Subject: Picking robot for cherry tomatoes

We pick cherry tomatoes under contract in large greenhouses and can no longer find enough hands. We want a tracked picking robot with an arm, which drives along the rows and takes ripe fruit one at a time. We'd run the machines ourselves and pay for every repair, so wearing parts must be changed with hand tools in our own shed. Plan on 100 a year. It's a premium machine: lost hours cost us more than the purchase.

Over everything that sticks out it may be 700 mm wide, and 1.2 m long without the arm. Our tail lift takes 200 kg, with the robot empty. It must reach fruit 1.8 m above the floor, and 750 mm out from the arm's upright axis at a height of 1.4 m. The fruit is up to 28 mm across and must arrive unbruised. Its stalk must be cut, not torn, which takes about 20 N.

The fruit goes into our own crates, 500 x 400 x 200 mm, loaded with up to 25 kg. We'll try other tools later, so the arm needs an ISO 9409-1-50-4-M6 flange and a payload of 3 kg. Tools get caught on wires: 150 N at the tip must not break anything.

It should travel at 0.7 m/s and cope with ramps of 10 degrees, standing and stopping there with the arm in any working pose, fully loaded. One charge must last four hours of picking. The air is damp, and water drips from the roof. People work in the same rows, and must be able to stop it from any side.

A machining and sheet metal shop would build it. Dies and large moulds won't pay at this number, and two fitters do all the assembly.

## Design

**Getting the fruit home**

A gripper would have to carry each fruit back to the crate. A fruit of 28 mm weighs about 11.5 g, so 21 kg means some 1,800 return trips. I let air do that instead: a nozzle takes the fruit, a knife parts the stalk, and a hose leads the fruit to the crate while the arm moves on.

The way must widen all along, so that nothing jams inside: mouth 31, hose 32, inlet 33. At 20 m/s a bore of 32 passes 0.016 m³/s, or 58 m³/h, and a 100 W blower gives 60 at 1.2 kPa. The crate therefore stands in a closed bin under suction, with a relief valve at 2 kPa. The hose is 1.75 m long, and the furthest pose takes 1.71, so it stays slack.

I expect the fruit to arrive at up to 7 m/s, which is 0.0115 × 7² / 2 = 0.28 J. A curved foam chute turns it rearward into three 20 mm layers of slow foam, and from there it drops onto a cushion in the crate. The foam's grade needs a trial with fruit.

**Crate behind, arm in front**

The arm stands on a frame 330 wide. Beside a crate 400 wide that makes 730 before any wall, so they can't stand side by side within 700. They go in line: a cabinet 416 long houses the arm's frame, and the bin of 550 follows. The tracks are 110 wide and 530 over their outer edges, under a body of 550.

This puts the arm's axis 118 ahead of the front road wheels, about which the robot tips. A battery under the arm would be easy to wire, but would pull the wrong way. Behind, its 17 kg lies 493 mm from those wheels and gives 17 × 9.81 × 0.493 = 82 N m of righting moment. The full payload, held 1.2 m ahead of them, takes 35. The track motors go to the rear too.

Each road wheel has a trailing arm and a spring. The front springs are the stiff ones, 86 N/mm against 46, because the nose would otherwise dive when the arm reaches out. Compressed by 8.5, each gives 730 N.

With a full crate I count on 195 kg. On 10 degrees that is 332 N, or 13 N m at each sprocket, whose cord radius is 79 mm. The gear motors are rated at 40 N m, and their brakes hold 0.7 × 30 = 21.

**Six joints from two kits**

A bought arm would save design time, but the buyer would have to send it away for repair. I build six joints in two sizes, three of each. Motor, strain wave reducer, brake and rotor bearing form a cartridge, which is assembled on the bench and slid into a cast T housing. The reducer's crossed rollers carry the next link. Links of 380 and 350 and a wrist offset of 115 reach 845 mm to the tool's axis.

My torque estimates, with 3 kg at the nozzle in the worst pose, are:

- **J1:** about 19 N m on the ramp, against 67 rated.
- **J2:** about 108, against 1.25 × 160 × 0.65 = 130. It needs the high-torque reducer; the 100:1 unit of the other large joints stops at 67. Its brake holds 1.3 × 160 = 208.
- **J3:** about 55, against 67.
- **J4 and J5:** about 18 and 14, against 24.
- **J6:** about 3, against 24.

The links, elbow and T housings are sand cast in A356 on cores. Patterns are cheap at 100 to 300 castings a year, and a hollow waisted link comes in one piece. Only spigots, sockets, mouths and screw holes are machined. The upper arm's waist, Ø77 outside and Ø68 inside, sees 13 MPa at J2's peak of 229 N m.

All of the arm's electrical cables run inside. A tube that turns with the joint's output lines each spinning rotor, with a bore of 13.2, because a power plug with the signal lead beside it needs 11.7. Every cable length can thus be finished and tested before it is drawn in.

At the tool, the knife motor gives 1.5 N m. The mouth's far side is 55.5 mm from the pivot, so 27 N remain there. The blade shears against a hardened ring that screws into the nozzle, so both cutting parts can be replaced.

**What the shop can make**

A moulded body is ruled out, so the cabinet and tray are 1.5 mm steel sheet with rolled corners, welded to a 2 mm deck. The hull is a folded 3 mm hat section, which carries the welded cross shafts. Road wheels, hubs and bearing housings are turned aluminium. The bin is cast acrylic, laser-cut and cemented, which needs no mould; it must be annealed after cutting, and its screws go in without threadlocker. The small tyre is the one piece that earns a mould, at 1,200 a year.

Tracks, gear motors, reducers, frameless motors, brakes, cameras, blower and battery are bought.

**Building it and opening it again**

The hull is welded and coated first. It takes motors, drive shafts, idlers, springs, swing arms and wheels; then the open tracks are wound in and pinned. Body, battery, electrics, inner frame and top plate follow, then pedestal and arm from the base outward, and last the tool, bin and hose. Whether two fitters can build 100 a year isn't shown; the hours of all steps have to be added up.

The knife comes off with three screws, and the shear ring with a hook spanner. A track opens at its pin and is tensioned from outside. A joint's drive board comes out through the opening under its cap, once the encoder's hub is off. The price of the low rear mass is that a track motor leaves upward, so bin and battery must come out first.

**Check against the brief**

- **Width 700:** met, 621 over the stop buttons of the two side panels.
- **Length 1.2 m:** met, 1,062 from the front stop button to the rear sensor, which leaves 138 for the longer nose.
- **Mass 200 kg:** met by estimate. I budgeted 145 kg, but the pieces add up to about 166; to be weighed.
- **Height 1.8 m:** met, 1,035 + 380 + 350 + 365 = 2,130 with the arm upright.
- **Reach 750 at 1.4 m:** met, 845 with the arm level and the tool upright, which puts the mouth at 1,035 + 365 = 1,400.
- **Fruit of 28 mm:** passes the 31 mouth. Bruising is to be tested.
- **Cut of 20 N:** met, 27 N at the worst place.
- **Crate:** it fits, as its end of 400 × 200 passes a door opening of 410 × 208. The bin's cemented floor is to be tested under 25 kg, though fruit of this size fills the crate at about 21.
- **Flange and 3 kg:** flange met, with four M6 on a circle of 50 and a pilot of 31.5; payload met by estimate, with J2 the most loaded at 83 % of its rating.
- **150 N snag:** the wrist's brakes slip at about 0.4 × 100 / 0.365 = 110 N across the tool. At the full 150 N the mast sees 37 N m / 770 mm³ = 48 MPa, and about 30 × 3 = 90 at the bracket's holes, against a yield of 240. On the stretched arm 150 N adds 150 × 1.095 = 164 N m of tilting load at J1, which has to be compared with the reducer maker's limit. The printed knife head, and the tilting load on the reducers' bearings, are to be tested.
- **Speed 0.7 m/s:** met, 600°/s on 79 mm gives 0.83. With the arm out I limit it to 0.2.
- **Ramp of 10 degrees:** standing isn't assured, as by estimate it tips at about 11 with the arm stretched and loaded, which is too thin a margin among people. Stopping is missed: beyond 5 degrees the controller must keep the arm within 0.8 m ahead, and even there, with 3 kg held high, a stop at 0.1 g tips it beyond about 8.7 degrees downhill. That is the cost of the arm standing ahead of the wheels. The front road wheels must move forward, and the idlers and the hull's nose with them, until the robot stands safely beyond 17.7 degrees with its arm stretched and loaded and its crate empty. The track brakes ask for that, as (sin 10° + 0.14) / cos 10° = tan 17.7°; how far the wheels must go has to be worked out, and it will turn less easily. Until a tilt test says otherwise, heavy tools must be folded in on ramps. Should the supply fail there, the track brakes of 0.7 N m stop the loaded robot at 0.1 g, as each holds 21 N m at its sprocket against 13. Brakes of 0.5 would have only about 2 N m each to spare, and from full speed it would roll on for more than a metre. With an empty crate the harder grip of the 0.7 N m brakes gives 0.31 g on the level. Folded, the robot tips at 0.45, but stretched and loaded at about tan 11° = 0.19, so as drawn it can tip there, and also on the ramp, where the grip gives 0.14 g. Both have to be checked again with the wheels moved.
- **Four hours:** met when new, 1,920 Wh / 400 W = 4.8 h. Below 1,600 / 1,920 = 83 % of its capacity the battery falls short. It must then be replaced, or be larger from the start; I have to ask the buyer which.
- **Damp:** panels are gasketed and the fan is filtered. The boards must be coated too, which isn't in the model yet. The blower's outlet is open upward, so drips would enter while it is off; a hood 150 across stands 24 above it and sheds them. To be tested under spray.
- **Stop from any side:** met, there are buttons on both side panels, on the cabinet's front and behind the bin. On the left and at the front a radio stop alone would serve only people who carry a handset. The buttons there make the robot 591 + 30 = 621 wide and 1,032 + 30 = 1,062 long.
- **Repair with hand tools:** met for knife, ring, tracks and joint boards. Missed for tyres, wheel bearings and swing arm bushes, which are bonded or pressed; the buyer should keep spare road wheels and idlers, each held by one screw, and spare swing arms. Whether whole wheels and arms will do as wearing parts, at their higher price, I have to ask the buyer.
- **Price:** not costed.

I haven't drawn the move of front wheels, idlers and nose yet, so the model below lacks it. It holds up the release, as do the boards' coating, the check of the brakes' grip and the buyer's answers on the wearing parts and the battery.

design.py (build123d, millimetres) builds the pieces and their assembly, and ends with product, the parts list, where each made piece names the folder of its shop programs. Its other words: bodies: what moves as one, the first standing still; joins: how the copies of a body hold; joints: a tree, each at 0 in the pose drawn; stops: copies that meet at the end of a range; couples: gears, screws, belts and cables; rolls: how it runs on the floor; springs: their two ends; cables: drawn only; order: each copy with the way it comes from, and how far; show: about six seconds of the product at work; along: threaded on before the wire is fixed; bends: pressed aside as the other moves; carries: the load of its use; yearly: how many are made in a year; spec: the ratings, loads, sizes and flows of such a product; drives: what moves each axis; tools: tool points with their payload. Part 1 of 5:

FILE: design.py
"""Tracked fruit picking robot: chassis, cabinet and bin, a six-axis arm, and a suction tool with a stalk knife."""
import math
from types import SimpleNamespace

from build123d import *


# ---- Body: x from the front face to the rear, y to the far side
BODY_L, BODY_W, SKIRT_Z, TOP_Z, CORNER_R, SHELL_T = 1030, 550, 230, 700, 25, 1.5
CABINET_L, TRAY_Z = 416, 398
EDGE_BREAK = 0.3  # on the sheets' cut edges that a hand meets; their blanks are brushed to it
PANEL_L, PANEL_H, PANEL_CORNER, PANEL_R, PANEL_T, PANEL_X, PANEL_Z, PANEL_LAP = 337, 410, 18, 10, 2, 220, 463, 22
# Side panels and top plate are screwed down on clinched spacers, which set the squeeze of their sponge gaskets at 1.5
GASKET_T, SPACER_D, SPACER_L, RIM_W = 5, 4.2, 5, 18
GASKET_GAP = SPACER_L - SHELL_T
PANEL_PITCH, PANEL_EDGE = 85, 10.5  # the screws lie flush, in the gasket's middle
PANEL_SCREWS = [(a * (PANEL_L / 2 - PANEL_EDGE), k * PANEL_PITCH) for a in (-1, 1) for k in range(-2, 3)]
PANEL_SCREWS += [(k * PANEL_PITCH, b * (PANEL_H / 2 - PANEL_EDGE)) for b in (-1, 1) for k in range(-1, 2)]
RIM_MIDDLE, RIM_FIRST, RIM_PITCH_X, RIM_PITCH_Y = SHELL_T + RIM_W / 2, 140, 120, 105  # no screw lies under a camera
TOP_SCREWS = [(RIM_FIRST + k * RIM_PITCH_X, b * (BODY_W / 2 - RIM_MIDDLE)) for b in (-1, 1) for k in range(3)]
TOP_SCREWS += [(x, k * RIM_PITCH_Y) for x in (RIM_MIDDLE, CABINET_L - RIM_MIDDLE) for k in range(-2, 3)]
PLATE_W, PLATE_H, PLATE_T, PLATE_Z = 76, 86, 3, 610
TOP_T, DECK_T, DECK_Z = 4, 2, 282
DECK_TOP = DECK_Z + DECK_T
PANEL_HOLE = 22.3  # IEC 60947-5-1 hole for 22 mm panel devices
CONTROLS = {"Stop button": (-90, 135), "Key switch": (-20, 135), "Reset button": (30, 135), "Charge socket": (90, 135),
            "Release button": (90, 70), "Radio antenna": (-90, 60)}  # far panel
NEAR_STOP, FRONT_STOP_Y = (-CONTROLS["Stop button"][0], CONTROLS["Stop button"][1]), -95  # the near panel's stop button lies opposite the far one; another is beside the front sensor
FAN_AT, VENT_AT, FAN_W, FAN_T, FAN_PITCH, GRILLE_BASE = (0, 40), (0, -120), 80, 25, 71.5, 2
CAMERA_X, CAMERA_Y, POST_D, POST_H, CAMERA_L, CAMERA_W, CAMERA_H = 70, 245, 25, 85, 124, 36, 40
POST_BORE, CAMERA_SCREW, CAMERA_PORT, CAMERA_PINS = 17, -5, 1.5, [(0, -10.5), (0, 10.5)]  # screw and plug lie side by side, between two pins
USB_SHELL, USB_GRIP, CAMERA_WIRE = (2.4, 8.25, 6.65), (6.5, 12.35, 22), 4  # USB Type-C plug with its largest grip, and its way through the top plate
PLUG_WAY, BUNG_T, USB_CABLE = (USB_GRIP[0] + 1, USB_GRIP[1] + 1, 1.5), 3, 4  # a slit bung closes that way round the cable
PIN_D, PIN_L, CAMERA_PIN_D, DOWEL_D, DOWEL_L, LONG_DOWEL_L = 3, 8, 2, 6, 16, 20  # ISO 2338
DIAMOND_SHANK, DIAMOND_HEAD, DIAMOND_LAND, DIAMOND_WAIST, DIAMOND_H = 2, PIN_D - 0.01, 1, 2.4, 3.8  # the pin of each joint's hub is captive between its shoulder and the floor of the reducer's hole
STOP_POST_AT, STOP_POST_D, STOP_POST_TOP, REAR_SENSOR_Z = (1002, 250), 25, 660, 340  # one stop button stands behind the bin

# ---- Hull and inner frame
HULL_T, HULL_Y, HULL_Z, HULL_X0, HULL_X1, HULL_RIM, NOSE_Y = 3, 125, 105, 50, 1000, 170, 150
HULL_PATH = [(-HULL_RIM, DECK_Z - HULL_T), (-HULL_Y, DECK_Z - HULL_T), (-HULL_Y, HULL_Z), (HULL_Y, HULL_Z), (HULL_Y, DECK_Z - HULL_T), (HULL_RIM, DECK_Z - HULL_T)]
LAMP_Z, RESISTOR_AT, RESISTOR_HOLES = 205, (85, 160), [(a * 20, b * 10) for a in (-1, 1) for b in (-1, 1)]
ARM_X, FRAME_Y, FRAME_DX, TUBE, TUBE_WALL, FOOT_T, FOOT_BOLT, ARM_PLATE_T = 204, 145, 130, 30, 2, 8, 50, 8
SHIM_T, ACCESS_D = 3, 15  # the shim is picked from 1 to 5 in steps of 0.5, to suit the welded frame's height; an access hole passes an M8 screw on its driver
ARM_PLATE_Z = TOP_Z - TOP_T - SHIM_T - ARM_PLATE_T
FRAME_H = ARM_PLATE_Z - DECK_TOP - FOOT_T
FRAME_BOLTS = [(ARM_X + a * (FRAME_DX - FOOT_BOLT), b * FRAME_Y) for a in (-1, 1) for b in (-1, 1)]
DECK_BOLTS = [(610, b * FRAME_Y) for b in (-1, 1)]
# Battery and track motors lie at the rear, where they outweigh the stretched arm and its payload on a slope of 10 degrees.
BATTERY_X, BATTERY_L, BATTERY_W, BATTERY_H, BATTERY_FLANGE = 815, 270, 440, 95, 3
BATTERY_BOLTS = [(a * (BATTERY_L / 2 + 11), b * FRAME_Y) for a in (-1, 1) for b in (-1, 1)]
HULL_NUTS, WELD_NUT_HOLE = FRAME_BOLTS + DECK_BOLTS + [(BATTERY_X + x, y) for x, y in BATTERY_BOLTS], 10.5
DECK_GROMMETS, DECK_DRAINS = [(385, -60), (385, 60), (100, 60)], [(25, 0), (300, -90), (450, 0), (BODY_L - 15, 0)]
BLOWER_LEAD, LEAD_Z = (374, 160), 26
BULKHEAD_WAY, REAR_WAY, BULKHEAD_HOLE = (105, DECK_TOP + 26), (252, DECK_TOP + 26), 30
MOTOR_Y, CLIP_BAND, CLIP_LINER, CLIP_REACH = 77, 0.8, 1.5, 10
CLIPS = [(18, 590, BULKHEAD_WAY[0], 1), (10, 540, -MOTOR_Y, -1), (10, 540, MOTOR_Y, -1)]  # bore, x, y, and 1 on the deck or -1 under it
CLIP_SCREWS = [(x, y - math.copysign(bore / 2 + CLIP_REACH, y)) for bore, x, y, face in CLIPS]

# ---- Running gear
TRACK_Y, TRACK_W, BAND_T, GROUSER_H, LINKS, LUG_H = 210, 110, 10, 6, 39, 14
WHEEL_D, RIM_D, WHEEL_W, GROOVE_W, WHEEL_X, WHEEL_PITCH = 136, 122, 100, 38, 322, 220
WHEEL_Z = WHEEL_D / 2 + BAND_T + GROUSER_H
WHEELS_X = [WHEEL_X + k * WHEEL_PITCH for k in range(3)]
SPROCKET_X, IDLER_X, DRIVE_Z, SPROCKET_R, SPROCKET_TEETH, PLATE12 = 930, 125, 179, 74, 9, 12
JOINT_PIN_D, JOINT_PIN_L = 5, TRACK_W - 4  # comes with the track, and closes it
SPROCKET_PCD, SPROCKET_PILOT, GEARBOX_PCD, GEARBOX_W, MOTOR_TILT = 42, 20, 82, 90, 10
SPROCKET_SEAT = TRACK_Y - PLATE12 / 2 - HULL_Y
TRAIL, DROP, SWING, DROOP, SWING_Y, STOP_R, STOP_ANGLE, STOP_D = 90, 56, 9, 3, 134, 45, 150, 12  # trailing arms, at ride height
# Each arm's stop is a shoulder screw. With it out, the arm hangs low enough to take its spring at free length
STOP_BAR_D, STOP_BAR_WALL, STOP_L, STOP_SHOULDER, STOP_PLAY, HANG = 16, 4, 2 * (HULL_Y + 3), 20, 1.5, 12
PIVOT_Z, BOSS_Y, BOSS_L, BOSS_D, BUSH_FLANGE = WHEEL_Z + DROP, 130, 30, 32, 1.5
# The front springs, under the arm, are the stiff ones: the two bear about three fifths of the robot at ride height, so that its nose doesn't dive on a slope.
# With the crate full and the arm over the bin, the rear wheels rise 4 of their 14.8 on the level, and 9 in a start up 10 degrees.
SPRING_Z, SPRING_L, SPRING_OD, TANG_W = 125, 80, 28, 11
FRONT_SPRING, LIGHT_SPRING = SimpleNamespace(wire=5.3, coils=8, free=88.5), SimpleNamespace(wire=4.5, coils=7, free=85)  # 86 and 46 N/mm
BUFFER_X, BUFFER_D, BUFFER_H, BUFFER_STUD, BUFFER_GAP = 33, 20, 20, 10, 13  # it meets the arm at 9 of the wheel's rise, and with the spring bears 2 kN before the stop
BUFFER_Z, SPRING_Y = SPRING_Z + BUFFER_GAP + BUFFER_H, SWING_Y + PLATE12 / 2
BUFFER_LUG_W, BUFFER_LUG_T, TENON_W = 24, 8, 14
SLIDER_NOSE, SLIDER_BOLT_X, SLIDER_BOLT_Z, SLIDER_TRAVEL = 61, -24, 42, 20  # over all the travel a driver reaches the bolts between the idler's spokes
SLIDER_BOLTS = [(SLIDER_BOLT_X, s * SLIDER_BOLT_Z) for s in (-1, 1)]
DOUBLER_T, DOUBLER_FRONT, DOUBLER_REAR = 10, -56, 40  # behind the sliders
IDLER_SEAT, DRAW_Y = 55, HULL_Y + PLATE12 / 2
BEARING_W = 14  # 6204, two side by side in each wheel
WHEEL_SEAT, SHAFT_SEAT = 46.98, 25.01  # the rings that turn under load are pressed: 47 N7 in the wheels and idlers, 25 k5 on the drive shafts
GUARD_X, GUARD_L, GUARD_Y, GUARD_Z, GUARD_T = 520, 620, 270, 200, 2
APRON_X, APRON_Z, APRON_R = 585, 155, 5  # the guard reaches further down over the rear wheel
APRON_HOLE_X, APRON_HOLE_D, APRON_SLOTS_X, APRON_SLOT = 612, 16, (665, 695), (24, 8)
GUARD_SCREWS = [(GUARD_X + a * 260, 248) for a in (-1, 1)]
GUARD_PATH = [(-GUARD_Y, APRON_Z), (-GUARD_Y, DECK_Z), (-GUARD_Y + 34, DECK_Z)][::-1]

# ---- Electrics plate
BACK_L, BACK_H, BACK_T, BACK_FOOT = 280, 340, 2, 36
BACK_PATH = [(0, BACK_H), (0, 0), (BACK_FOOT, 0)]
BACK_BOLTS = [(a * 130, 22) for a in (-1, 1)]  # beside the rail's units, for a straight driver
BACK_STAYS, TAB_H, TAB_T, BRACE_Z = [(a * 105, BACK_H - 8) for a in (-1, 1)], 22, 4, TOP_Z - 58
COMPUTER, COMPUTER_AT = (200, 120, 55), (0, 265)
DRIVER, DRIVER_AT = (150, 100, 40), (10, 70)
POWER_BOARD, POWER_AT, POWER_LIFT = (140, 90), (0, 270), 10
POWER_HOLES = [(a * (POWER_BOARD[0] / 2 - 5), b * (POWER_BOARD[1] / 2 - 5)) for a in (-1, 0, 1) for b in (-1, 1)]
POWER_PLUGS = {"battery": (-54, -14), "to contactors": (-39, -8), "from contactors": (-23, -14), "precharge": (-50, 31), "tracks": (-18, 28), "arm": (10, 28), "blower": (38, 28),
               "24 V": (14, -31), "12 V": (38, -31), "release": (57, -35), "CAN in": (60, -12), "CAN arm": (60, 4), "CAN blower": (60, 20),
               "left brake": (-55, -40), "right brake": (-43, -40), "brakes in": (-29, -40)}
FUSE_PEGS = [(POWER_PLUGS[name][0], 8.3) for name in ("tracks", "arm", "blower")] + [(-6.7, -30.25)]
DIN_L, DIN_Z, DIN_SCREW = 272, 165, 129
DIN_UNITS = {"Main breaker": (-113, 18, 68), "Contactor": (-89.5, 27, 72), "Precharge relay": (-38, 18, 68), "Safety relay": (-16.5, 23, 95), "Radio stop": (7.5, 23, 95),
             "Converter 24 V": (36, 32, 90), "Converter 12 V": (69, 32, 90), "Arm controller": (104, 36, 80)}

# ---- Bin
# The blower draws air through nozzle, hose, bin and filter: 20 m/s at 1.2 kPa, which takes in fruit up to 30 across. The bin bears its 3 kPa when the nozzle is shut.
# Before each cut it is turned down to 3 m/s above the air speed that floats a fruit of the size seen. The hose falls 1.1 m, so the fruit reaches the catcher at 5.5 to 7 m/s.
# The bin is cast acrylic, annealed after cutting.
BIN_X0, BIN_X1, BIN_W, BIN_T = 422, 972, 520, 5
BIN_PLATE, BIN_FOOT, LEG_D, CUSHION_T = 10, 10, 30, 10  # floor, top and legs
BIN_L, BIN_X, BIN_Z = BIN_X1 - BIN_X0, (BIN_X0 + BIN_X1) / 2, TRAY_Z - BIN_PLATE
BIN_H, LEG_L = TOP_Z - BIN_PLATE - TRAY_Z, BIN_Z - DECK_TOP - BIN_FOOT
HATCH_X, HATCH_L, HATCH_W = 790, 340, 400
HATCH_LAP, HATCH_CORNER, FOAM_T, FOAM_GAP, RUBBER_T, RUBBER_GAP = 28, 10, 6, 4, 1, 0.85  # gaskets free and squeezed
HATCH_Z, MAGNET_D = TOP_Z + FOAM_GAP, 15
HATCH_MAGNETS = [(HATCH_X + a * (HATCH_L / 2 - 9), b * (HATCH_W / 2 - 9)) for a in (-1, 0, 1) for b in (-1, 0, 1) if a or b]  # 170 N against 125 N of the gasket
HATCH_OPENING, LOCATOR_T, LOCATOR_LEAD = (HATCH_L - 2 * HATCH_LAP, HATCH_W - 2 * HATCH_LAP), 15, 5  # the rims that find the openings
CRATE_L, CRATE_W, CRATE_H, CRATE_T, CRATE_X = 500, 400, 200, 3, 694  # holds 21 kg; it lies between the runners' lips, and is lifted over them to slide out at the rear
RUNNER_L, RUNNER_H, RUNNER_LIP, RUNNER_Y, GUIDE_H, SILL_H = 530, 14, 8, 175, 40, 20
DOOR_OPENING, DOOR_FOOT, HANDLE_PITCH = (CRATE_W + 10, CRATE_H + 8), 14, 96
DOOR_Z = TRAY_Z + SILL_H + DOOR_OPENING[1] / 2
DOOR_MAGNETS = [(a * (DOOR_OPENING[0] / 2 + 19), b * 100) for a in (-1, 1) for b in (-1, 0, 1)] + [(a * 75, DOOR_OPENING[1] / 2 + 19) for a in (-1, 1)]
LATCHES, LATCH_FLATS, LATCH_TURN, KEEPER_L = [(a * 110, -70) for a in (-1, 1)], 20, 90, 300  # two quarter-turn latches draw the door's foot on its gasket
LATCH_GRIP, CAM_L, CAM_W, CAM_T, CAM_SQUARE = 2 * BIN_T + FOAM_GAP + BIN_PLATE, 45, 19, 3, 8
# The catcher is a box lined with foam. Its chute turns the fruit rearward into three layers of slow foam, which stop the largest (14 g, 0.34 J) in half their depth
# at 16 kPa. From there it drops through the open floor into the crate
CATCHER_FRONT, CATCHER_REAR, CATCHER_H, CATCHER_T, PAD_T, PADS, CHEEK_T = -32, 155, 80, 1, 20, 3, 10
CATCHER_W = PADS * PAD_T + 2 * CHEEK_T
CHUTE_R, CHUTE_AT = 57, (40, -10)  # the fruit meets it at 25 degrees
CATCHER_PATH = [(CATCHER_REAR, -CATCHER_H), (CATCHER_REAR, 0), (CATCHER_FRONT, 0), (CATCHER_FRONT, -CATCHER_H), (CHUTE_AT[0] - 4, -CATCHER_H)]
INLET_X, INLET_PCD, INLET_H, HOSE_D, HOSE_BORE = 734, 54, 48, 36, 32
INLET_D, CUFF_D, CUFF_BORE, CUFF_L = 38, 39, 35, 24
# The fruit's way widens all along: mouth, nozzle and hose, inlet. A fruit that is too large stays outside, and drops off when the blower stops.
MOUTH_BORE, INLET_BORE = HOSE_BORE - 1, HOSE_BORE + 1
PULL_X, PULL_L, PULL_H, PULL_T = 832, 56, 52, 2
PULL_PATH = [(0, PULL_H), (0, 0), (22, 0)]
BLOWER_AT, DRUM_D, DRUM_H, STUB_D, STUB_H, HOOD_D, HOOD_T = (502, 160), 130, 94, 36, 21, 150, 2
DRUM_PCD, PILLAR_L, BLOWER_PORT, BLOWER_NECK = 116, 45, 63, 76
BLOWER_SHOULDER = PILLAR_L - FOAM_GAP
RELIEF_AT = (590, 235)

# ---- Arm
PEDESTAL_D, PEDESTAL_FOOT_D, PEDESTAL_FOOT_T, PEDESTAL_PCD, PEDESTAL_HEAD_T = 90, 130, 6, 112, 10
BASE_Z, BASE_D, BASE_T, BASE_PCD, SHOULDER_Z = 906, 140, 14, 126, 1035
UPPER_ARM, FOREARM, LEAN, UPPER_WAIST, FORE_WAIST, ELBOW_RISE = 380, 350, 80, 77, 70, 73
PEDESTAL_DOWELS, BASE_DOWEL_TURN = [(-33, 0), (33, 0)], 22.5
SEAL_T, SEAL_GAP = 2, 1.4  # the joints' sponge seals, free and squeezed
CAP_SLANT, CAP_ROUND, BRANCH_BLEND, SEAM, WALL, RING_T = 8, 7, 8, 1, 4.5, 4
FIT, SOCKET_FIT = 0.04, 0.08  # play of a small pilot, and of a link's or hub's spigot in its socket
# Along a joint's axis z is 0 where the branch crosses and rises toward the output. Inner sizes
LARGE = SimpleNamespace(d=112, branch=66, out=66, end=56, cap=59, socket=100, deep=12, screw=4, ring=97, eye=78, mouth=76, cap_pcd=88, cap_screw=3,
                        seat=52, flange=108, flange_t=9, pcd=99, body=90, face=68, output=76, output_pcd=57, spigot=35, bore=29, collar=43,
                        stator=70, stack=18, coil=5, rim=2, gap=51, rotor=40, can=88, tie_pcd=79, brake=70, brake_t=14, lead=10)
SMALL = SimpleNamespace(d=88, branch=57, out=58, end=55, cap=52, socket=78, deep=10, screw=3, ring=78, eye=60, mouth=63, cap_pcd=70, cap_screw=2.5,
                        seat=45, flange=84, flange_t=7, pcd=74, body=64, face=60, output=54, output_pcd=40, spigot=24, bore=19, collar=32,
                        stator=50, stack=14, coil=4, rim=1.6, gap=35, rotor=26, can=63, tie_pcd=57, brake=49, brake_t=11, lead=8)
REAR, SPIGOT_END, STACK_TOP, HUB_WEB, SET_SCREW_Z = 22, 13, 11, 5.5, 16
CABLE_TUBE, TUBE_BORE, TUBE_SEAT, TUBE_BEARING = 17.2, 13.2, 15, 18.5  # 3/8 inch pipe; an XT30 plug with the signal lead beside it needs a bore of 11.7
BOARD_D, BOARD_HOLE, BOARD_T, BOARD_PCD, BOARD_LIFT = 62, 19, 1.6, 42, 6
ENCODER_D, MAGNET_T, READER_R, READ_GAP, ENCODER_COLLAR = 34.5, 3, 13.5, 1.5, 5  # each ring's face lies 0.6 over its reader
ENCODER_NOSE = 2 * READ_GAP + BOARD_T
ENCODER_HUB_L = ENCODER_NOSE + MAGNET_T + ENCODER_COLLAR
BOARD_PLUGS = {"motor": (21.5, 0, 11), "branch power": (24, 85, 11), "tube power": (24, 114, 11), "branch signal": (25, 36, 5), "tube signal": (25, -90, 5),
               "brake": (25, -122, 5), "tool": (26, -38, 2)}  # radius, angle and height; all are plugged straight through the cap's mouth
ANGLED_OUT, ANGLED_SIDE = 4.5, 2.7  # the cable halves of motor and power plugs stand 7 over their sockets, 2 under the cap; their wires leave sideways
BOARD_TURN, ACCESS_TURN = 90, 270  # the tall plugs stand under the cap's high side, and none in the way to the encoder hub's screw
RADIAL_SCREWS, FLANGE_SCREWS, OUTPUT_SCREWS, SINK = 6, 8, 12, 0.3
for size in (LARGE, SMALL):
    size.shoulder = STACK_TOP - size.stack
    size.lead_r = size.stator / 2 - size.rim - 1.5 + size.lead / 2
    size.bearing = size.shoulder - size.coil - 1
    size.can_end = size.bearing - 8.5
    size.brake_end = size.can_end - size.brake_t
    size.board = size.brake_end - BOARD_LIFT
    size.rotor_end = size.board + READ_GAP
    size.tube_end = size.rotor_end - ENCODER_HUB_L

# ---- Tool: z along the flange's axis, 0 at the wrist's crossing
FLANGE_FACE, FLANGE_PCD, FLANGE_PILOT = 104, 50, 31.5  # ISO 9409-1-50-4-M6
MAST_D, MAST_FOOT_T, MAST_TOP, EYE_H = 25, 6, 314, 30
BRACKET_Z, BRACKET_H, KNIFE_Y, NOZZLE_Y, KNIFE_BODY_D = 204, 35, 46, 86, 25
HEAD_Z, HEAD_D, COLLAR_H, MOTOR_FACE, HEAD_PLATE, MOUTH_Z, NOZZLE_D, NECK_D = 316, 30, 14, 352, 3, 365, 38, 37
KNIFE_T, KNIFE_L, KNIFE_W, KNIFE_OPEN, KNIFE_HUB_D, KNIFE_HUB_H, KNIFE_SHAFT = 0.8, 60, 14, 50, 18, 8.3, 6
KNIFE_SCREW_R, KNIFE_SCREW_ANGLES = 6, (0, 160, 250)  # uneven, so that the blade fits one way only
KNIFE_SWING, TAIL_R, TAIL_STOP = 75, 14, -60  # the knife's tail meets its sheath at the end of the cut
SHEAR_H, SHEAR_THREAD, SHEAR_PITCH, SHEAR_DEEP, THREAD_RELIEF = 24, 35, 1, 8, 2  # the hard ring that forms the mouth is screwed in, and is changed with the blade

CLEAR = {2.5: 2.9, 3: 3.4, 4: 4.5, 5: 5.5, 6: 6.6, 8: 9, 10: 11}
PITCH = {2.5: 0.45, 3: 0.5, 4: 0.7, 5: 0.8, 6: 1, 8: 1.25, 10: 1.5}
CLINCH_HOLE = {4: 5.4, 5: 6.4}
UP = (Align.CENTER, Align.CENTER, Align.MIN)
DOWN = (Align.CENTER, Align.CENTER, Align.MAX)
ACROSS = Plane.YZ  # sections of pieces that are bent about x
PLAN = Plane(origin=(0, 0, 0), x_dir=(0, -1, 0), z_dir=(0, 0, 1))  # sections of pieces that are bent about z


def polar(radius, angle):
    return radius * math.cos(math.radians(angle)), radius * math.sin(math.radians(angle))


def circle_of(pcd, count, start=0):
    return [polar(pcd / 2, start + 360 * k / count) for k in range(count)]


def chamfered(rows):
    """Corners (radius, z) of a turned section given as (diameter, z) or (diameter, z, chamfer)."""
    points, corners = [Vector(row[0] / 2, row[1]) for row in rows], []
    for k, (row, p) in enumerate(zip(rows, points)):
        sides = (points[k - 1], points[(k + 1) % len(points)])
        corners += [p + (q - p).normalized() * row[2] for q in sides] if len(row) > 2 else [p]
    return [(p.X, p.Y) for p in corners]


def half_section(rows):
    """The sketch that a turned piece is revolved from."""
    return Plane.XZ * Face(Wire.make_polygon(chamfered(rows)))


def bent_section(plane, path, t, r):
    """The sketch of a bent sheet: the metal lies to the left of the path, with inner radius r."""
    points = [Vector(*p) for p in path]
    ways = [(b - a).normalized() for a, b in zip(points, points[1:])]
    lefts = [Vector(-w.Y, w.X) * t for w in ways]
    inner = [points[0] + lefts[0], *(p + a + b for p, a, b in zip(points[1:], lefts, lefts[1:])), points[-1] + lefts[-1]]
    face = Face(Wire.make_polygon(points + inner[::-1]))
    for k in range(1, len(points) - 1):
        to_left = ways[k - 1].cross(ways[k]).Z > 0
        for corner, radius in ((points[k], r + t * to_left), (inner[k], r + t * (not to_left))):
            face = face.fillet_2d(radius, [face.vertices().sort_by_distance(corner)[0]])
    return plane * face


def broken(sheet, edges, size):
    """A sheet with these cut edges broken; a size of 0 leaves it as the laser does."""
    return sheet.chamfer(size, None, edges) if size else sheet


def rim_edges(wall, *levels):
    """The edges of an upright wall at these heights, without those across its thickness."""
    return [e for z in levels for e in wall.edges().filter_by_position(Axis.Z, z - 0.01, z + 0.01) if e.length > 2 * SHELL_T]


def outline_edges(plate):
    return [e for face in plate.faces().filter_by(Plane.XY) for e in face.outer_wire().edges()]


def wrap(circles):
    """The outline drawn taut round circles (x, y, radius) that are listed anticlockwise."""
    touches = []
    for (x0, y0, r0), (x1, y1, r1) in zip(circles, circles[1:] + circles[:1]):
        touches.append(math.degrees(math.atan2(y1 - y0, x1 - x0) - math.acos((r0 - r1) / math.hypot(x1 - x0, y1 - y0))))
    on = lambda c, angle: Vector(c[0], c[1]) + Vector(*polar(c[2], angle))
    edges = []
    for k, c in enumerate(circles):
        start, end = touches[k - 1], touches[k]
        edges.append(Edge.make_three_point_arc(on(c, start), on(c, start + (end - start) % 360 / 2), on(c, end)))
        edges.append(Edge.make_line(on(c, end), on(circles[(k + 1) % len(circles)], end)))
    return Wire(edges)


def axis_at(origin, way, x_dir=None):
    """A place whose z points along way."""
    return Plane(origin=origin, x_dir=x_dir, z_dir=way).location


def radial(diameter, z, count=RADIAL_SCREWS, step=None):
    """Places on a cylinder, z pointing outward."""
    ways = [(*polar(1, k * (step or 360 / count)), 0) for k in range(count)]
    return [axis_at((w[0] * diameter / 2, w[1] * diameter / 2, z), w, (0, 0, 1)) for w in ways]


def blind_hole(d, depth):
    """A flat-ended cutter for a tapped hole at its major diameter, from z = 0 down."""
    return Solid.make_cylinder(d / 2, depth + 1, Plane.XY.offset(-depth))


def sunk_hole(m, depth, sink=SINK):
    """A clearance hole with a countersink for an ISO 10642 head, from z = 0 down."""
    top = 2.24 * m + 2 * sink
    return Solid.revolve(half_section([(0, 1), (top + 2, 1), (CLEAR[m], (CLEAR[m] - top) / 2), (CLEAR[m], -depth), (0, -depth)]), 360, Axis.Z)


def socket_screws(size, mouth):
    """Radial screws of a socket; mouth lies in its face, z pointing in."""
    return [mouth * at for at in radial(size.d, size.deep / 2)]


# ======== Hull and running gear
def stop_bar_at(wheel_x):
    dx, dz = polar(STOP_R, STOP_ANGLE)
    return wheel_x - TRAIL + dx, PIVOT_Z + dz


GEARBOX_BOLTS = circle_of(GEARBOX_PCD, 4, 45 - MOTOR_TILT)


def make_hull():
    with BuildPart() as hull:
        extrude(bent_section(ACROSS.offset(HULL_X0), HULL_PATH, HULL_T, HULL_T), HULL_X1 - HULL_X0, dir=(1, 0, 0))
        with BuildSketch(Plane.XZ):
            with Locations((SPROCKET_X, DRIVE_Z)):
                Circle(60.3 / 2)
                with Locations(GEARBOX_BOLTS):
                    Circle(CLEAR[8] / 2)
            with Locations([(x - TRAIL, PIVOT_Z) for x in WHEELS_X]):
                Circle(25.3 / 2)
            with Locations([stop_bar_at(x) for x in WHEELS_X]):
                Circle((STOP_BAR_D + 0.3) / 2)
            with Locations([(x + BUFFER_X, BUFFER_Z + BUFFER_LUG_T / 2) for x in WHEELS_X]):
                Rectangle(TENON_W + 0.3, BUFFER_LUG_T + 0.3)
            with Locations([(IDLER_X + x, DRIVE_Z + z) for x, z in SLIDER_BOLTS]):
                Circle(CLEAR[10] / 2)
        extrude(amount=HULL_Y, both=True, mode=Mode.SUBTRACT)
        with BuildSketch(Plane.XY.offset(HULL_Z)):
            with Locations(HULL_NUTS):
                Circle(WELD_NUT_HOLE / 2)
            with Locations((HULL_X0 + 40, 0), (HULL_X1 - 40, 0)):  # drains
                Circle(4)
        extrude(amount=DECK_Z, mode=Mode.SUBTRACT)
    return hull.part


def make_end_plate(nose):
    with BuildPart() as plate:
        with BuildSketch():
            with Locations((0, (HULL_Z + DECK_Z) / 2)):
                RectangleRounded(2 * NOSE_Y, DECK_Z - HULL_Z, 6)
            if nose:
                with Locations((0, LAMP_Z)):
                    Circle(PANEL_HOLE / 2, mode=Mode.SUBTRACT)
                with Locations((-DRAW_Y, DRIVE_Z), (DRAW_Y, DRIVE_Z)):  # the screws that tension the tracks
                    Circle(CLEAR[6] / 2, mode=Mode.SUBTRACT)
                with Locations(RESISTOR_AT), Locations(RESISTOR_HOLES):
                    Circle(CLEAR[5] / 2, mode=Mode.SUBTRACT)
        extrude(amount=HULL_T)
    return plate.part


SHAFT_END = BOSS_Y + BOSS_L + BUSH_FLANGE + 0.3
CROSS_SHAFT = [(0, -SHAFT_END), (19.97, -SHAFT_END, 0.5), (19.97, BUSH_FLANGE - BOSS_Y), (25, BUSH_FLANGE - BOSS_Y, 0.3),
               (25, BOSS_Y - BUSH_FLANGE, 0.3), (19.97, BOSS_Y - BUSH_FLANGE), (19.97, SHAFT_END, 0.5), (0, SHAFT_END)]
END_THREAD = 18
CROSS_SHAFT_TAPS = [(axis_at((0, 0, s * SHAFT_END), (0, 0, s)), 8, END_THREAD) for s in (1, -1)]


def make_turned(rows, taps=(), holes=()):
    """A turned piece, with tapped holes (place, thread, depth) and plain holes (place, diameter, depth)."""
    with BuildPart() as piece:
        revolve(half_section(rows), Axis.Z)
        for at, d, depth in (*taps, *holes):
            add(at * blind_hole(d, depth), mode=Mode.SUBTRACT)
    return piece.part


def make_cross_shaft():
    return make_turned(CROSS_SHAFT, CROSS_SHAFT_TAPS)


BUSH_D = 23


def pivot_boss_rows(bore=BUSH_D):
    lead_in = 0.5 + (BUSH_D - bore) / 2
    return [(bore, 0, lead_in), (BOSS_D, 0, 0.5), (BOSS_D, BOSS_L, 0.5), (bore, BOSS_L, lead_in)]


STOP_BAR_TAPS = [(axis_at((0, 0, z), (0, 0, up)), 10, 20) for z, up in ((0, -1), (STOP_L, 1))]


def make_stop_bar():
    with BuildPart() as bar:
        add(make_ring(STOP_BAR_D, STOP_BAR_D - 2 * STOP_BAR_WALL, STOP_L))
        add([at * blind_hole(m, depth) for at, m, depth in STOP_BAR_TAPS], mode=Mode.SUBTRACT)
    return bar.part


BUFFER_LUG_TAPS = [(Pos(0, 0, BUFFER_LUG_T), 6, BUFFER_LUG_T)]


def make_buffer_lug():  # its tenon finds a slot in the hull's side
    with BuildPart() as lug:
        with BuildSketch():
            Circle(BUFFER_LUG_W / 2)
            Rectangle(BUFFER_LUG_W, SPRING_Y - HULL_Y, align=(Align.CENTER, Align.MAX))
            Rectangle(TENON_W, SPRING_Y - HULL_Y + HULL_T, align=(Align.CENTER, Align.MAX))
        extrude(amount=BUFFER_LUG_T)
        add([at * blind_hole(m, depth) for at, m, depth in BUFFER_LUG_TAPS], mode=Mode.SUBTRACT)
    return lug.part


def make_pivot_boss():
    return make_turned(pivot_boss_rows())


def tang(way):
    """The tongue that centres a spring, rising from its seat at y = 0."""
    half = TANG_W / 2
    return Face(Wire.make_polygon([(-half, -way), (half, -way), (half, 4 * way), (3, 8 * way), (-3, 8 * way), (-half, 4 * way)][::way]))


def make_swing_arm():
    seat, short = SPRING_Z - PIVOT_Z, math.degrees(STOP_PLAY / 2 / STOP_R)  # the slot has its play at the sides, not at the ends
    toe = TRAIL + BUFFER_X + BUFFER_D / 2 + 2
    with BuildPart() as arm:
        with BuildSketch():
            add(Face(wrap([(0, 0, 25), (TRAIL, -DROP, 19)])))
            add(Face(wrap([(0, 0, 25), (*polar(STOP_R, STOP_ANGLE - SWING), 15), (*polar(STOP_R, STOP_ANGLE + DROOP), 15)])))
            Polygon((10, seat), (TRAIL, -DROP), (TRAIL + 16, -DROP), (toe, seat - 6), (toe, seat), align=None)
            add(Pos(TRAIL, seat) * tang(1))
            Circle(BOSS_D / 2 + 0.1, mode=Mode.SUBTRACT)
            with Locations((TRAIL, -DROP)):
                Circle(10.1, mode=Mode.SUBTRACT)
            SlotArc(Edge.make_circle(STOP_R, start_angle=STOP_ANGLE - SWING + short, end_angle=STOP_ANGLE + DROOP - short), STOP_D + STOP_PLAY, mode=Mode.SUBTRACT)
        extrude(amount=PLATE12)
    return arm.part


def make_spring_bracket():
    high = DECK_Z - HULL_T - SPRING_Z - SPRING_L
    with BuildPart() as bracket:
        with BuildSketch():
            Polygon((-15, 0), (15, 0), (25, high), (-25, high), align=None)
            add(tang(-1))
        extrude(amount=PLATE12)
    return bracket.part


def make_spring(spring):
    return make_ring(SPRING_OD, SPRING_OD - 2 * spring.wire, SPRING_L)


def axle_rows(root_y):
    """From the plate that it is welded into, at root_y, to the wheel's bearings."""
    seat = TRACK_Y - BEARING_W - root_y
    end = seat + 2 * BEARING_W - 0.3
    return [(0, 0), (20, 0, 0.5), (20, PLATE12), (26, PLATE12, 0.3), (26, seat, 0.3), (20, seat), (20, end, 0.5), (0, end)]


def axle_taps(root_y):
    return [(Pos(0, 0, axle_rows(root_y)[-1][1]), 8, END_THREAD)]


def make_axle(root_y):
    return make_turned(axle_rows(root_y), axle_taps(root_y))


HUB_FACE, WHEEL_HOLE, WHEEL_PCD, CAP_GROOVE = 22, 9, 84, 17.5
BEARING_BORE = [(47, HUB_FACE, 0.5), (47, CAP_GROOVE + 2), (48, CAP_GROOVE + 2), (48, CAP_GROOVE), (47, CAP_GROOVE),
                (47, BEARING_W + 1.85), (49.5, BEARING_W + 1.85), (49.5, BEARING_W), (WHEEL_SEAT, BEARING_W), (WHEEL_SEAT, -BEARING_W), (41, -BEARING_W)]  # DIN 472 groove for 47
IDLER_HUB = [(41, -18, 0.5), (66, -18, 1), (66, -PLATE12 / 2, 0.5), (IDLER_SEAT, -PLATE12 / 2), (IDLER_SEAT, PLATE12 / 2), (52, PLATE12 / 2), (52, PLATE12 / 2 + 2.15),
             (IDLER_SEAT, PLATE12 / 2 + 2.15), (IDLER_SEAT, HUB_FACE, 0.5), *BEARING_BORE]  # DIN 471 groove for 55
WHEEL = [(41, -HUB_FACE, 0.5), (60, -HUB_FACE), (100, -27), (110, -WHEEL_W / 2), (RIM_D, -WHEEL_W / 2, 0.5), (RIM_D, -GROOVE_W / 2), (66, -GROOVE_W / 2),
         (66, GROOVE_W / 2), (RIM_D, GROOVE_W / 2), (RIM_D, WHEEL_W / 2, 0.5), (110, WHEEL_W / 2), (100, 27), (60, HUB_FACE), *BEARING_BORE]
WHEEL_HOLES = [(Pos(x, y, 27), WHEEL_HOLE, 54) for x, y in circle_of(WHEEL_PCD, 5)]
TYRE_W = 30
TYRE = [(RIM_D, -TYRE_W / 2), (WHEEL_D, -TYRE_W / 2, 1.5), (WHEEL_D, TYRE_W / 2, 1.5), (RIM_D, TYRE_W / 2)]


def make_wheel():
    return make_turned(WHEEL, holes=WHEEL_HOLES)


def make_tyre():
    return make_turned(TYRE)


def make_idler_hub():
    return make_turned(IDLER_HUB)


SLIDER_TAPS = [(axis_at((-SLIDER_NOSE, 0, PLATE12 / 2), (-1, 0, 0)), 6, 31)]


def make_idler_slider():
    upper = [(SLIDER_BOLT_X + a * SLIDER_TRAVEL / 2, SLIDER_BOLT_Z, 16) for a in (1, -1)] + [(10 - SLIDER_NOSE, 8, 10)]
    with BuildPart() as slider:
        with BuildSketch():
            add(Face(wrap([(0, 0, 24), *upper, *[(x, -z, r) for x, z, r in upper[::-1]]])))
            Circle(10.1, mode=Mode.SUBTRACT)
            with Locations(SLIDER_BOLTS):
                SlotCenterToCenter(SLIDER_TRAVEL, 12, mode=Mode.SUBTRACT)
        extrude(amount=PLATE12)
        add([at * blind_hole(m, depth) for at, m, depth in SLIDER_TAPS], mode=Mode.SUBTRACT)
    return slider.part


DOUBLER_TAPS = [(Pos(x, z, DOUBLER_T), 10, DOUBLER_T) for x, z in SLIDER_BOLTS]
WEB_W = 2 * (HULL_Y - HULL_T - DOUBLER_T)


def make_idler_doubler():  # takes the slider's bolts, so that a track is tensioned from outside
    upper = [(DOUBLER_REAR, 10), (8, 10), *[(SLIDER_BOLT_X + a * 12, SLIDER_BOLT_Z + 12) for a in (1, -1)], (DOUBLER_FRONT, 10)]
    with BuildPart() as doubler:
        with BuildSketch():
            Polygon(*upper, *[(x, -z) for x, z in upper[::-1]], align=None)
        extrude(amount=DOUBLER_T)
        add([at * blind_hole(m, depth) for at, m, depth in DOUBLER_TAPS], mode=Mode.SUBTRACT)
    return doubler.part


def make_idler_web():
    with BuildPart() as web:
        with BuildSketch(), Locations(((DOUBLER_FRONT + DOUBLER_REAR) / 2, 0)):
            Rectangle(DOUBLER_REAR - DOUBLER_FRONT, WEB_W)
            with GridLocations(0, 70, 1, 3):
                Circle(20, mode=Mode.SUBTRACT)
        extrude(amount=HULL_T)
    return web.part


TOOTH_H, TOOTH_ROOT, TOOTH_TIP, SPOKES = 12, 20, 8, 6


def make_sprocket(driven):
    with BuildPart() as sprocket:
        with BuildSketch():
            Circle(SPROCKET_R)
            with PolarLocations(SPROCKET_R, SPROCKET_TEETH):
                Polygon((-2, -TOOTH_ROOT / 2), (TOOTH_H, -TOOTH_TIP / 2), (TOOTH_H, TOOTH_TIP / 2), (-2, TOOTH_ROOT / 2), align=None)
            with BuildSketch(mode=Mode.SUBTRACT) as windows:
                Circle(SPROCKET_R - 11)
                Circle(33 if driven else 36, mode=Mode.SUBTRACT)
                with PolarLocations(45, SPOKES):
                    Rectangle(50, 10, mode=Mode.SUBTRACT)
                fillet(windows.vertices(), 5)
            Circle((SPROCKET_PILOT if driven else IDLER_SEAT) / 2 + 0.15, mode=Mode.SUBTRACT)
            if driven:
                with Locations(circle_of(SPROCKET_PCD, SPOKES)):
                    Circle(CLEAR[6] / 2, mode=Mode.SUBTRACT)
        extrude(amount=PLATE12)
    return sprocket.part


OUTBOARD_Z, KEY_Z, KEY_L = 46, -42, 40  # the 6205's inner side and the key's middle, from the hull's side
DRIVE_SHAFT = [(0, -70), (24.97, -70, 1), (24.97, OUTBOARD_Z - 1.3), (23.9, OUTBOARD_Z - 1.3), (23.9, OUTBOARD_Z), (SHAFT_SEAT, OUTBOARD_Z), (SHAFT_SEAT, OUTBOARD_Z + 15),
               (32, OUTBOARD_Z + 15, 0.3), (32, SPROCKET_SEAT - 10), (56, SPROCKET_SEAT - 10, 0.5), (56, SPROCKET_SEAT, 0.5), (SPROCKET_PILOT, SPROCKET_SEAT),
               (SPROCKET_PILOT, SPROCKET_SEAT + 14, 1), (0, SPROCKET_SEAT + 14)]  # DIN 471 groove for 25
DRIVE_SHAFT_TAPS = [(Pos(x, y, SPROCKET_SEAT), 6, 10) for x, y in circle_of(SPROCKET_PCD, SPOKES)]
BEARING_HOUSING = [(54, -HULL_T, 0.5), (60, -HULL_T, 0.5), (60, 0), (98, 0, 0.5), (98, 10, 1), (64, 10), (64, OUTBOARD_Z + 20, 1), (46, OUTBOARD_Z + 20, 0.5),
                   (46, OUTBOARD_Z + 15), (52, OUTBOARD_Z + 15), (52, OUTBOARD_Z), (55, OUTBOARD_Z), (55, OUTBOARD_Z - 2.15), (52, OUTBOARD_Z - 2.15),
                   (52, OUTBOARD_Z - 6), (54, OUTBOARD_Z - 9)]  # DIN 472 groove for 52
BEARING_HOUSING_HOLES = [(Pos(x, y, 10), CLEAR[8], 10) for x, y in circle_of(GEARBOX_PCD, 4, 45)]


def make_drive_shaft():
    with BuildPart() as shaft:
        add(make_turned(DRIVE_SHAFT, DRIVE_SHAFT_TAPS))
        with BuildSketch(Plane.YZ.offset(12.5)):  # DIN 6885 keyway, 8 x 4
            with Locations((0, KEY_Z)):
                SlotOverall(KEY_L, 8, rotation=90)
        extrude(amount=-4, mode=Mode.SUBTRACT)
    return shaft.part


def make_bearing_housing():
    return make_turned(BEARING_HOUSING, holes=BEARING_HOUSING_HOLES)


def track_loop(offset):
    """The track's line, offset outward from its running face."""
    r = WHEEL_D / 2 + offset
    return wrap([(IDLER_X, DRIVE_Z, SPROCKET_R + offset), (WHEELS_X[0], WHEEL_Z, r), (WHEELS_X[-1], WHEEL_Z, r), (SPROCKET_X, DRIVE_Z, SPROCKET_R + offset)])


def track_places(shift):
    """One place a pitch along the cords, y pointing inward; a sprocket hole lies straight behind the sprocket."""
    line = track_loop(BAND_T / 2)
    first = line.param_at_point((SPROCKET_X + SPROCKET_R + BAND_T / 2, DRIVE_Z, 0))
    spots = [(first + (k + shift) / LINKS) % 1 for k in range(LINKS)]
    return [Plane(origin=line.position_at(u), x_dir=line.tangent_at(u), z_dir=(0, 0, 1)).location for u in spots]


TRACK_JOINT = min(track_places(0.5), key=lambda at: abs(at.position.X - (IDLER_X + WHEEL_X) / 2) + at.position.Y) * Pos(0, -2)  # on the front ramp, open to the side


def make_track():
    with BuildPart() as track:
        with BuildSketch():
            add(Face(track_loop(BAND_T)))
            with Locations(track_places(0.5)):
                Polygon((-11, 0), (-7, -BAND_T / 2 - GROUSER_H), (7, -BAND_T / 2 - GROUSER_H), (11, 0), align=None)
            add(Face(track_loop(0)), mode=Mode.SUBTRACT)
        extrude(amount=TRACK_W / 2, both=True)
        with BuildSketch(Plane.XY.offset(9), Plane.XY.offset(-17)):  # guide lugs
            with Locations(track_places(0.5)):
                Polygon((-11, 0), (11, 0), (4, BAND_T / 2 + LUG_H), (-4, BAND_T / 2 + LUG_H), align=None)
        extrude(amount=8)
        with BuildSketch():  # sprocket holes
            with Locations(track_places(0)):
                Rectangle(26, 2 * BAND_T)
        extrude(amount=8, both=True, mode=Mode.SUBTRACT)
        with Locations(TRACK_JOINT):  # the joint pin, whose ends lie sunk in the band's edges
            Cylinder(JOINT_PIN_D / 2, TRACK_W, mode=Mode.SUBTRACT)
            Cylinder(JOINT_PIN_D / 2, JOINT_PIN_L)
    return track.part


def make_track_guard(right=False, edge=EDGE_BREAK):
    with BuildPart() as guard:
        extrude(bent_section(ACROSS.offset(-GUARD_L / 2), GUARD_PATH, GUARD_T, GUARD_T), GUARD_L, dir=(1, 0, 0))
        with BuildSketch(Plane.XZ):
            with Locations((APRON_X - GUARD_X, GUARD_Z)):
                Rectangle(GUARD_L, GUARD_Z, align=(Align.MAX, Align.MAX))
            with Locations((APRON_HOLE_X - GUARD_X, GUARD_Z)):
                Circle(APRON_HOLE_D / 2)
            with Locations([(x - GUARD_X, GUARD_Z) for x in APRON_SLOTS_X]):
                SlotOverall(*APRON_SLOT, rotation=90)
        extrude(amount=GUARD_Y, mode=Mode.SUBTRACT)
        fillet([e for e in guard.edges().filter_by(Axis.Y) if e.center().Z < APRON_Z + 1 or e.center().Z < GUARD_Z + 1 and e.center().X < APRON_X - GUARD_X + 1], APRON_R)
        with Locations([(x - GUARD_X, -y, DECK_Z) for x, y in GUARD_SCREWS]):
            Hole(CLINCH_HOLE[5] / 2, GUARD_T)
        if right:
            mirror(about=Plane.YZ, mode=Mode.REPLACE)
    return broken(guard.part, [e for e in guard.edges() if e.center().Z < DECK_Z - 3 * GUARD_T and e.length > GUARD_T + 0.1], edge)


# ======== Body
HALF_W = BODY_W / 2
SHELL_PATH = [(-HALF_W, CABINET_L), (-HALF_W, 0), (HALF_W, 0), (HALF_W, CABINET_L)]
TRAY_PATH = [(HALF_W, CABINET_L), (HALF_W, BODY_L), (-HALF_W, BODY_L), (-HALF_W, CABINET_L)]
PANEL_OPENING = (PANEL_L - 2 * PANEL_LAP, PANEL_H - 2 * PANEL_LAP - 20)
TAIL = axis_at((BODY_L, 0, REAR_SENSOR_Z), (1, 0, 0), (0, 1, 0))


def inside_plan(x0, x1, gap=0):
    """The room inside the white walls between x0 and x1."""
    inset = SHELL_T + gap
    room = Face.make_rect(BODY_L - 2 * inset, BODY_W - 2 * inset)
    room = Pos(BODY_L / 2, 0) * room.fillet_2d(CORNER_R - inset, room.vertices())
    return (room & Pos((x0 + x1) / 2, 0) * Face.make_rect(x1 - x0, 2 * BODY_W)).faces()[0]

def make_cabinet_shell(edge=EDGE_BREAK):
    with BuildPart() as shell:
        extrude(bent_section(PLAN.offset(SKIRT_Z), SHELL_PATH, SHELL_T, CORNER_R - SHELL_T), TOP_Z - SKIRT_Z, dir=(0, 0, 1))
        with BuildSketch(Plane.XZ):
            with Locations((PANEL_X, PANEL_Z)):
                RectangleRounded(*PANEL_OPENING, 10)
                with Locations(PANEL_SCREWS):
                    Circle(SPACER_D / 2)
        extrude(amount=HALF_W, both=True, mode=Mode.SUBTRACT)
        with Locations([axis_at((0, y, PLATE_Z), (-1, 0, 0)) for y in (0, FRONT_STOP_Y)]):  # the front obstacle sensor and stop button
            Hole(PANEL_HOLE / 2, SHELL_T)
    ends = shell.edges().filter_by(Axis.Z).group_by(Axis.X)[-1].sort_by(Axis.Y)
    return broken(shell.part, [*rim_edges(shell.part, SKIRT_Z, TOP_Z), ends[0], ends[-1]], edge)


def make_tray_wall(edge=EDGE_BREAK):
    with BuildPart() as wall:
        extrude(bent_section(PLAN.offset(SKIRT_Z), TRAY_PATH, SHELL_T, CORNER_R - SHELL_T), TRAY_Z - SKIRT_Z, dir=(0, 0, 1))
        with Locations(TAIL):  # the rear obstacle sensor
            Hole(PANEL_HOLE / 2, SHELL_T)
    return broken(wall.part, rim_edges(wall.part, SKIRT_Z, TRAY_Z), edge)


def make_tray_ledge():
    with BuildPart() as ledge:
        with BuildSketch():
            add(inside_plan(CABINET_L, BODY_L))
            with Locations((BIN_X - 20, 0)):
                RectangleRounded(BIN_L + 44, BIN_W + 4, 2, mode=Mode.SUBTRACT)
            with Locations(STOP_POST_AT):
                Circle(STOP_POST_D / 2 + 0.15, mode=Mode.SUBTRACT)
        extrude(amount=SHELL_T)
    return ledge.part


STOP_POST_L, STOP_POST_WALL = STOP_POST_TOP - DECK_TOP, 2
STOP_POST_TAP, STOP_POST_WAY = (Pos(0, 0, STOP_POST_L), 22, 18), (axis_at((-STOP_POST_D / 2, 0, 20), (-1, 0, 0)), 10, 5)


def make_stop_post():
    with BuildPart() as post:
        add(make_ring(STOP_POST_D, STOP_POST_D - 2 * STOP_POST_WALL, STOP_POST_L))
        add([at * blind_hole(d, depth) for at, d, depth in (STOP_POST_TAP, STOP_POST_WAY)], mode=Mode.SUBTRACT)
    return post.part


def make_top_frame(thick, gap=0):  # the rim that the top plate seals on, and its gasket
    inset = SHELL_T + RIM_W
    with BuildPart() as frame:
        with BuildSketch():
            add(inside_plan(0, CABINET_L - SHELL_T - gap, gap))
            with Locations((CABINET_L / 2, 0)):
                RectangleRounded(CABINET_L - 2 * inset, BODY_W - 2 * inset, 10, mode=Mode.SUBTRACT)
            with Locations(TOP_SCREWS):
                Circle(SPACER_D / 2, mode=Mode.SUBTRACT)
        extrude(amount=thick)
    return frame.part


def make_bulkhead(edge=EDGE_BREAK):
    with BuildPart() as wall:
        with BuildSketch():
            with Locations((0, (TOP_Z + DECK_TOP) / 2)):
                Rectangle(BODY_W - 2 * SHELL_T, TOP_Z - DECK_TOP)
            with Locations(BULKHEAD_WAY, REAR_WAY):  # the leads of the battery, and of the rear stop and sensor
                Circle(BULKHEAD_HOLE / 2, mode=Mode.SUBTRACT)
        extrude(amount=SHELL_T)
    return broken(wall.part, wall.edges().filter_by(Axis.X).group_by(Axis.Y)[-1], edge)


def make_deck():
    with BuildPart() as deck:
        with BuildSketch():
            add(inside_plan(0, BODY_L))
            with Locations((BATTERY_X, 0)):  # the track motors' way out, which the battery shuts
                RectangleRounded(BATTERY_L - 20, 2 * (HULL_Y - HULL_T), 10, mode=Mode.SUBTRACT)
            with Locations(HULL_NUTS):
                Circle(CLEAR[8] / 2, mode=Mode.SUBTRACT)
            with Locations([(ARM_X + x, y) for x, y in BACK_BOLTS]):
                Circle(CLINCH_HOLE[5] / 2, mode=Mode.SUBTRACT)
            with Locations([(x, s * y) for x, y in GUARD_SCREWS for s in (-1, 1)] + CLIP_SCREWS):
                Circle(CLEAR[5] / 2, mode=Mode.SUBTRACT)
            with Locations(DECK_GROMMETS):
                Circle(20, mode=Mode.SUBTRACT)
            with Locations(DECK_DRAINS):
                Circle(3, mode=Mode.SUBTRACT)
        extrude(amount=DECK_T)
    return deck.part


FAN_SCREWS = [(a * FAN_PITCH / 2, b * FAN_PITCH / 2) for a in (-1, 1) for b in (-1, 1)]
PANEL_SINKS = [Pos(x, y, PANEL_T) for x, y in PANEL_SCREWS]


def panel_outline(inset, hole):
    with BuildSketch() as outline:
        Rectangle(PANEL_L - 2 * inset, PANEL_H - 2 * inset)
        chamfer(outline.vertices(), PANEL_CORNER)
        fillet(outline.vertices(), PANEL_R)
        with Locations(PANEL_SCREWS):
            Circle(hole / 2, mode=Mode.SUBTRACT)
    return outline.sketch


def make_side_panel(controls, edge=EDGE_BREAK):
    with BuildPart() as panel:
        with BuildSketch():
            add(panel_outline(0, CLEAR[3]))
            with Locations(list(CONTROLS.values()) if controls else [NEAR_STOP]):
                Circle(PANEL_HOLE / 2, mode=Mode.SUBTRACT)
            if controls:
                with Locations(FAN_AT, VENT_AT):
                    Circle(FAN_W / 2 - 2, mode=Mode.SUBTRACT)
                    with Locations(FAN_SCREWS):
                        Circle(CLEAR[4] / 2, mode=Mode.SUBTRACT)
        extrude(amount=PANEL_T)
        add([at * sunk_hole(3, PANEL_T, 0) for at in PANEL_SINKS], mode=Mode.SUBTRACT)
    return broken(panel.part, outline_edges(panel.part), edge)


def make_panel_gasket():
    with BuildPart() as gasket:
        with BuildSketch():
            add(panel_outline(2, SPACER_D))
            RectangleRounded(PANEL_L - 2 * PANEL_LAP + 6, PANEL_H - 2 * PANEL_LAP + 6, 10, mode=Mode.SUBTRACT)
        extrude(amount=GASKET_T)
    return gasket.part


def make_sensor_plate():
    with BuildPart() as plate:
        with BuildSketch():
            RectangleRounded(PLATE_W, PLATE_H, 2)
            Circle(PANEL_HOLE / 2, mode=Mode.SUBTRACT)
        extrude(amount=PLATE_T)
    return plate.part


def make_square_tube(length):
    with BuildPart() as tube:
        with BuildSketch():
            RectangleRounded(TUBE, TUBE, 2 * TUBE_WALL)
            RectangleRounded(TUBE - 2 * TUBE_WALL, TUBE - 2 * TUBE_WALL, TUBE_WALL, mode=Mode.SUBTRACT)
        extrude(amount=length)
    return tube.part


def make_frame_foot():
    with BuildPart() as foot:
        with BuildSketch():
            with Locations((FOOT_BOLT / 2 - 3, 0)):
                RectangleRounded(FOOT_BOLT + 34, 40, 4)
            with Locations((FOOT_BOLT, 0), (0, 0)):  # the bolt, and the post's vent
                Circle(CLEAR[8] / 2, mode=Mode.SUBTRACT)
        extrude(amount=FOOT_T)
    return foot.part


def make_frame_tab():  # steadies the top of the electrics plate
    reach = FRAME_DX + TUBE / 2 - BACK_STAYS[1][0]
    with BuildPart() as tab:
        with BuildSketch():
            with Locations((reach / 2 - 4.5, 0)):
                Rectangle(reach + 9, TAB_H)
            Circle(CLEAR[6] / 2, mode=Mode.SUBTRACT)
        extrude(amount=TAB_T)
    return tab.part


PEDESTAL_BOLTS = [(ARM_X + x, y) for x, y in circle_of(PEDESTAL_PCD, 4)]
ARM_PLATE_TAPS = [(Pos(x, y, ARM_PLATE_T), 8, ARM_PLATE_T) for x, y in PEDESTAL_BOLTS]
PEDESTAL_WAY, FRAME_PLAY = 50, 1.5  # the frame may stand so far aside under the top plate


def dowel_holes(x, thick):
    """The pair of reamed holes that places the pedestal's foot over the arm plate."""
    return [(Pos(x + dx, y, thick), DOWEL_D, thick) for dx, y in PEDESTAL_DOWELS]


CAMERA_FEET = [Pos(CAMERA_X, side * CAMERA_Y) * Rot(0, 0, 90 + 90 * side) for side in (-1, 1)]
TOP_PLATE_PINS = [(foot * Pos(x, y, TOP_T), CAMERA_PIN_D, TOP_T) for foot in CAMERA_FEET for x, y in CAMERA_PINS]
TOP_PLATE_HOLES = [(foot * Pos(CAMERA_SCREW, 0, TOP_T), CLEAR[6], TOP_T) for foot in CAMERA_FEET]


def make_arm_plate():
    with BuildPart() as plate:
        with BuildSketch(), Locations((ARM_X, 0)):
            RectangleRounded(2 * FRAME_DX + 40, 2 * FRAME_Y + 40, 8)
            Circle(PEDESTAL_WAY / 2, mode=Mode.SUBTRACT)
            with Locations((0, -FRAME_Y - 20), (0, FRAME_Y + 20)):
                SlotOverall(140, 130, mode=Mode.SUBTRACT)
            with Locations((0, -FRAME_Y), (0, FRAME_Y)):  # the way to the feet's bolts
                SlotCenterToCenter(2 * (FRAME_DX - FOOT_BOLT), ACCESS_D, mode=Mode.SUBTRACT)
        extrude(amount=ARM_PLATE_T)
        add([at * blind_hole(m, depth) for at, m, depth in ARM_PLATE_TAPS + dowel_holes(ARM_X, ARM_PLATE_T)], mode=Mode.SUBTRACT)
    return plate.part


def make_pedestal_shim():
    return make_flange(PEDESTAL_FOOT_D, PEDESTAL_WAY, SHIM_T, PEDESTAL_PCD, CLEAR[8], start=0, holes=[(at, CLEAR[d], depth) for at, d, depth in dowel_holes(0, SHIM_T)])


def make_top_plate(edge=EDGE_BREAK):
    with BuildPart() as plate:
        with BuildSketch():
            add(inside_plan(0, CABINET_L - SHELL_T - 0.5, 0.5))
            with Locations((ARM_X, 0)):
                Circle(PEDESTAL_WAY / 2, mode=Mode.SUBTRACT)
                SlotCenterToCenter(math.dist(*PEDESTAL_DOWELS), DOWEL_D + 2 * FRAME_PLAY, mode=Mode.SUBTRACT)
            with Locations(PEDESTAL_BOLTS):
                Circle(8 / 2 + FRAME_PLAY, mode=Mode.SUBTRACT)
            with Locations(CAMERA_FEET), Locations((CAMERA_WIRE, 0)):  # the way of the camera's plug
                RectangleRounded(*PLUG_WAY, mode=Mode.SUBTRACT)
            with Locations(BLOWER_LEAD):
                Circle(PANEL_HOLE / 2, mode=Mode.SUBTRACT)
        extrude(amount=TOP_T)
        add([Pos(x, y, TOP_T) * sunk_hole(3, TOP_T, 0) for x, y in TOP_SCREWS], mode=Mode.SUBTRACT)
        add([at * blind_hole(d, depth) for at, d, depth in TOP_PLATE_PINS + TOP_PLATE_HOLES], mode=Mode.SUBTRACT)
    return broken(plate.part, outline_edges(plate.part), edge)


def make_wire_bung():
    with BuildPart() as bung:
        with BuildSketch():
            RectangleRounded(*PLUG_WAY)
            Circle(USB_CABLE / 2, mode=Mode.SUBTRACT)
            Rectangle(USB_CABLE / 2, PLUG_WAY[1], align=(Align.CENTER, Align.MIN), mode=Mode.SUBTRACT)
        extrude(amount=BUNG_T)
    return bung.part


def make_ring(outer, inner, length):
    with BuildPart() as ring:
        with BuildSketch():
            Circle(outer / 2)
            Circle(inner / 2, mode=Mode.SUBTRACT)
        extrude(amount=length)
    return ring.part


PEDESTAL_L, PEDESTAL_WALL = BASE_Z - TOP_Z - PEDESTAL_FOOT_T - PEDESTAL_HEAD_T, 4
PEDESTAL_TAPS = [(Pos(x, y, PEDESTAL_HEAD_T), 8, PEDESTAL_HEAD_T) for x, y in circle_of(BASE_PCD, 4, 45)]
BASE_DOWELS = circle_of(BASE_PCD, 2, BASE_DOWEL_TURN)
HEAD_DOWELS = [(Pos(x, y, PEDESTAL_HEAD_T), DOWEL_D, PEDESTAL_HEAD_T) for x, y in BASE_DOWELS]
HEAD_WAYS = [(Pos(x - ARM_X, y, PEDESTAL_HEAD_T), ACCESS_D, PEDESTAL_HEAD_T) for x, y in PEDESTAL_BOLTS]  # over the foot's screws, and covered by the arm base
POST_PINS = [(axis_at((x, y, z), (0, 0, up)), CAMERA_PIN_D, PIN_L / 2) for x, y in CAMERA_PINS for z, up in ((0, -1), (POST_H, 1))]


def make_pedestal_tube():
    return make_ring(PEDESTAL_D, PEDESTAL_D - 2 * PEDESTAL_WALL, PEDESTAL_L)
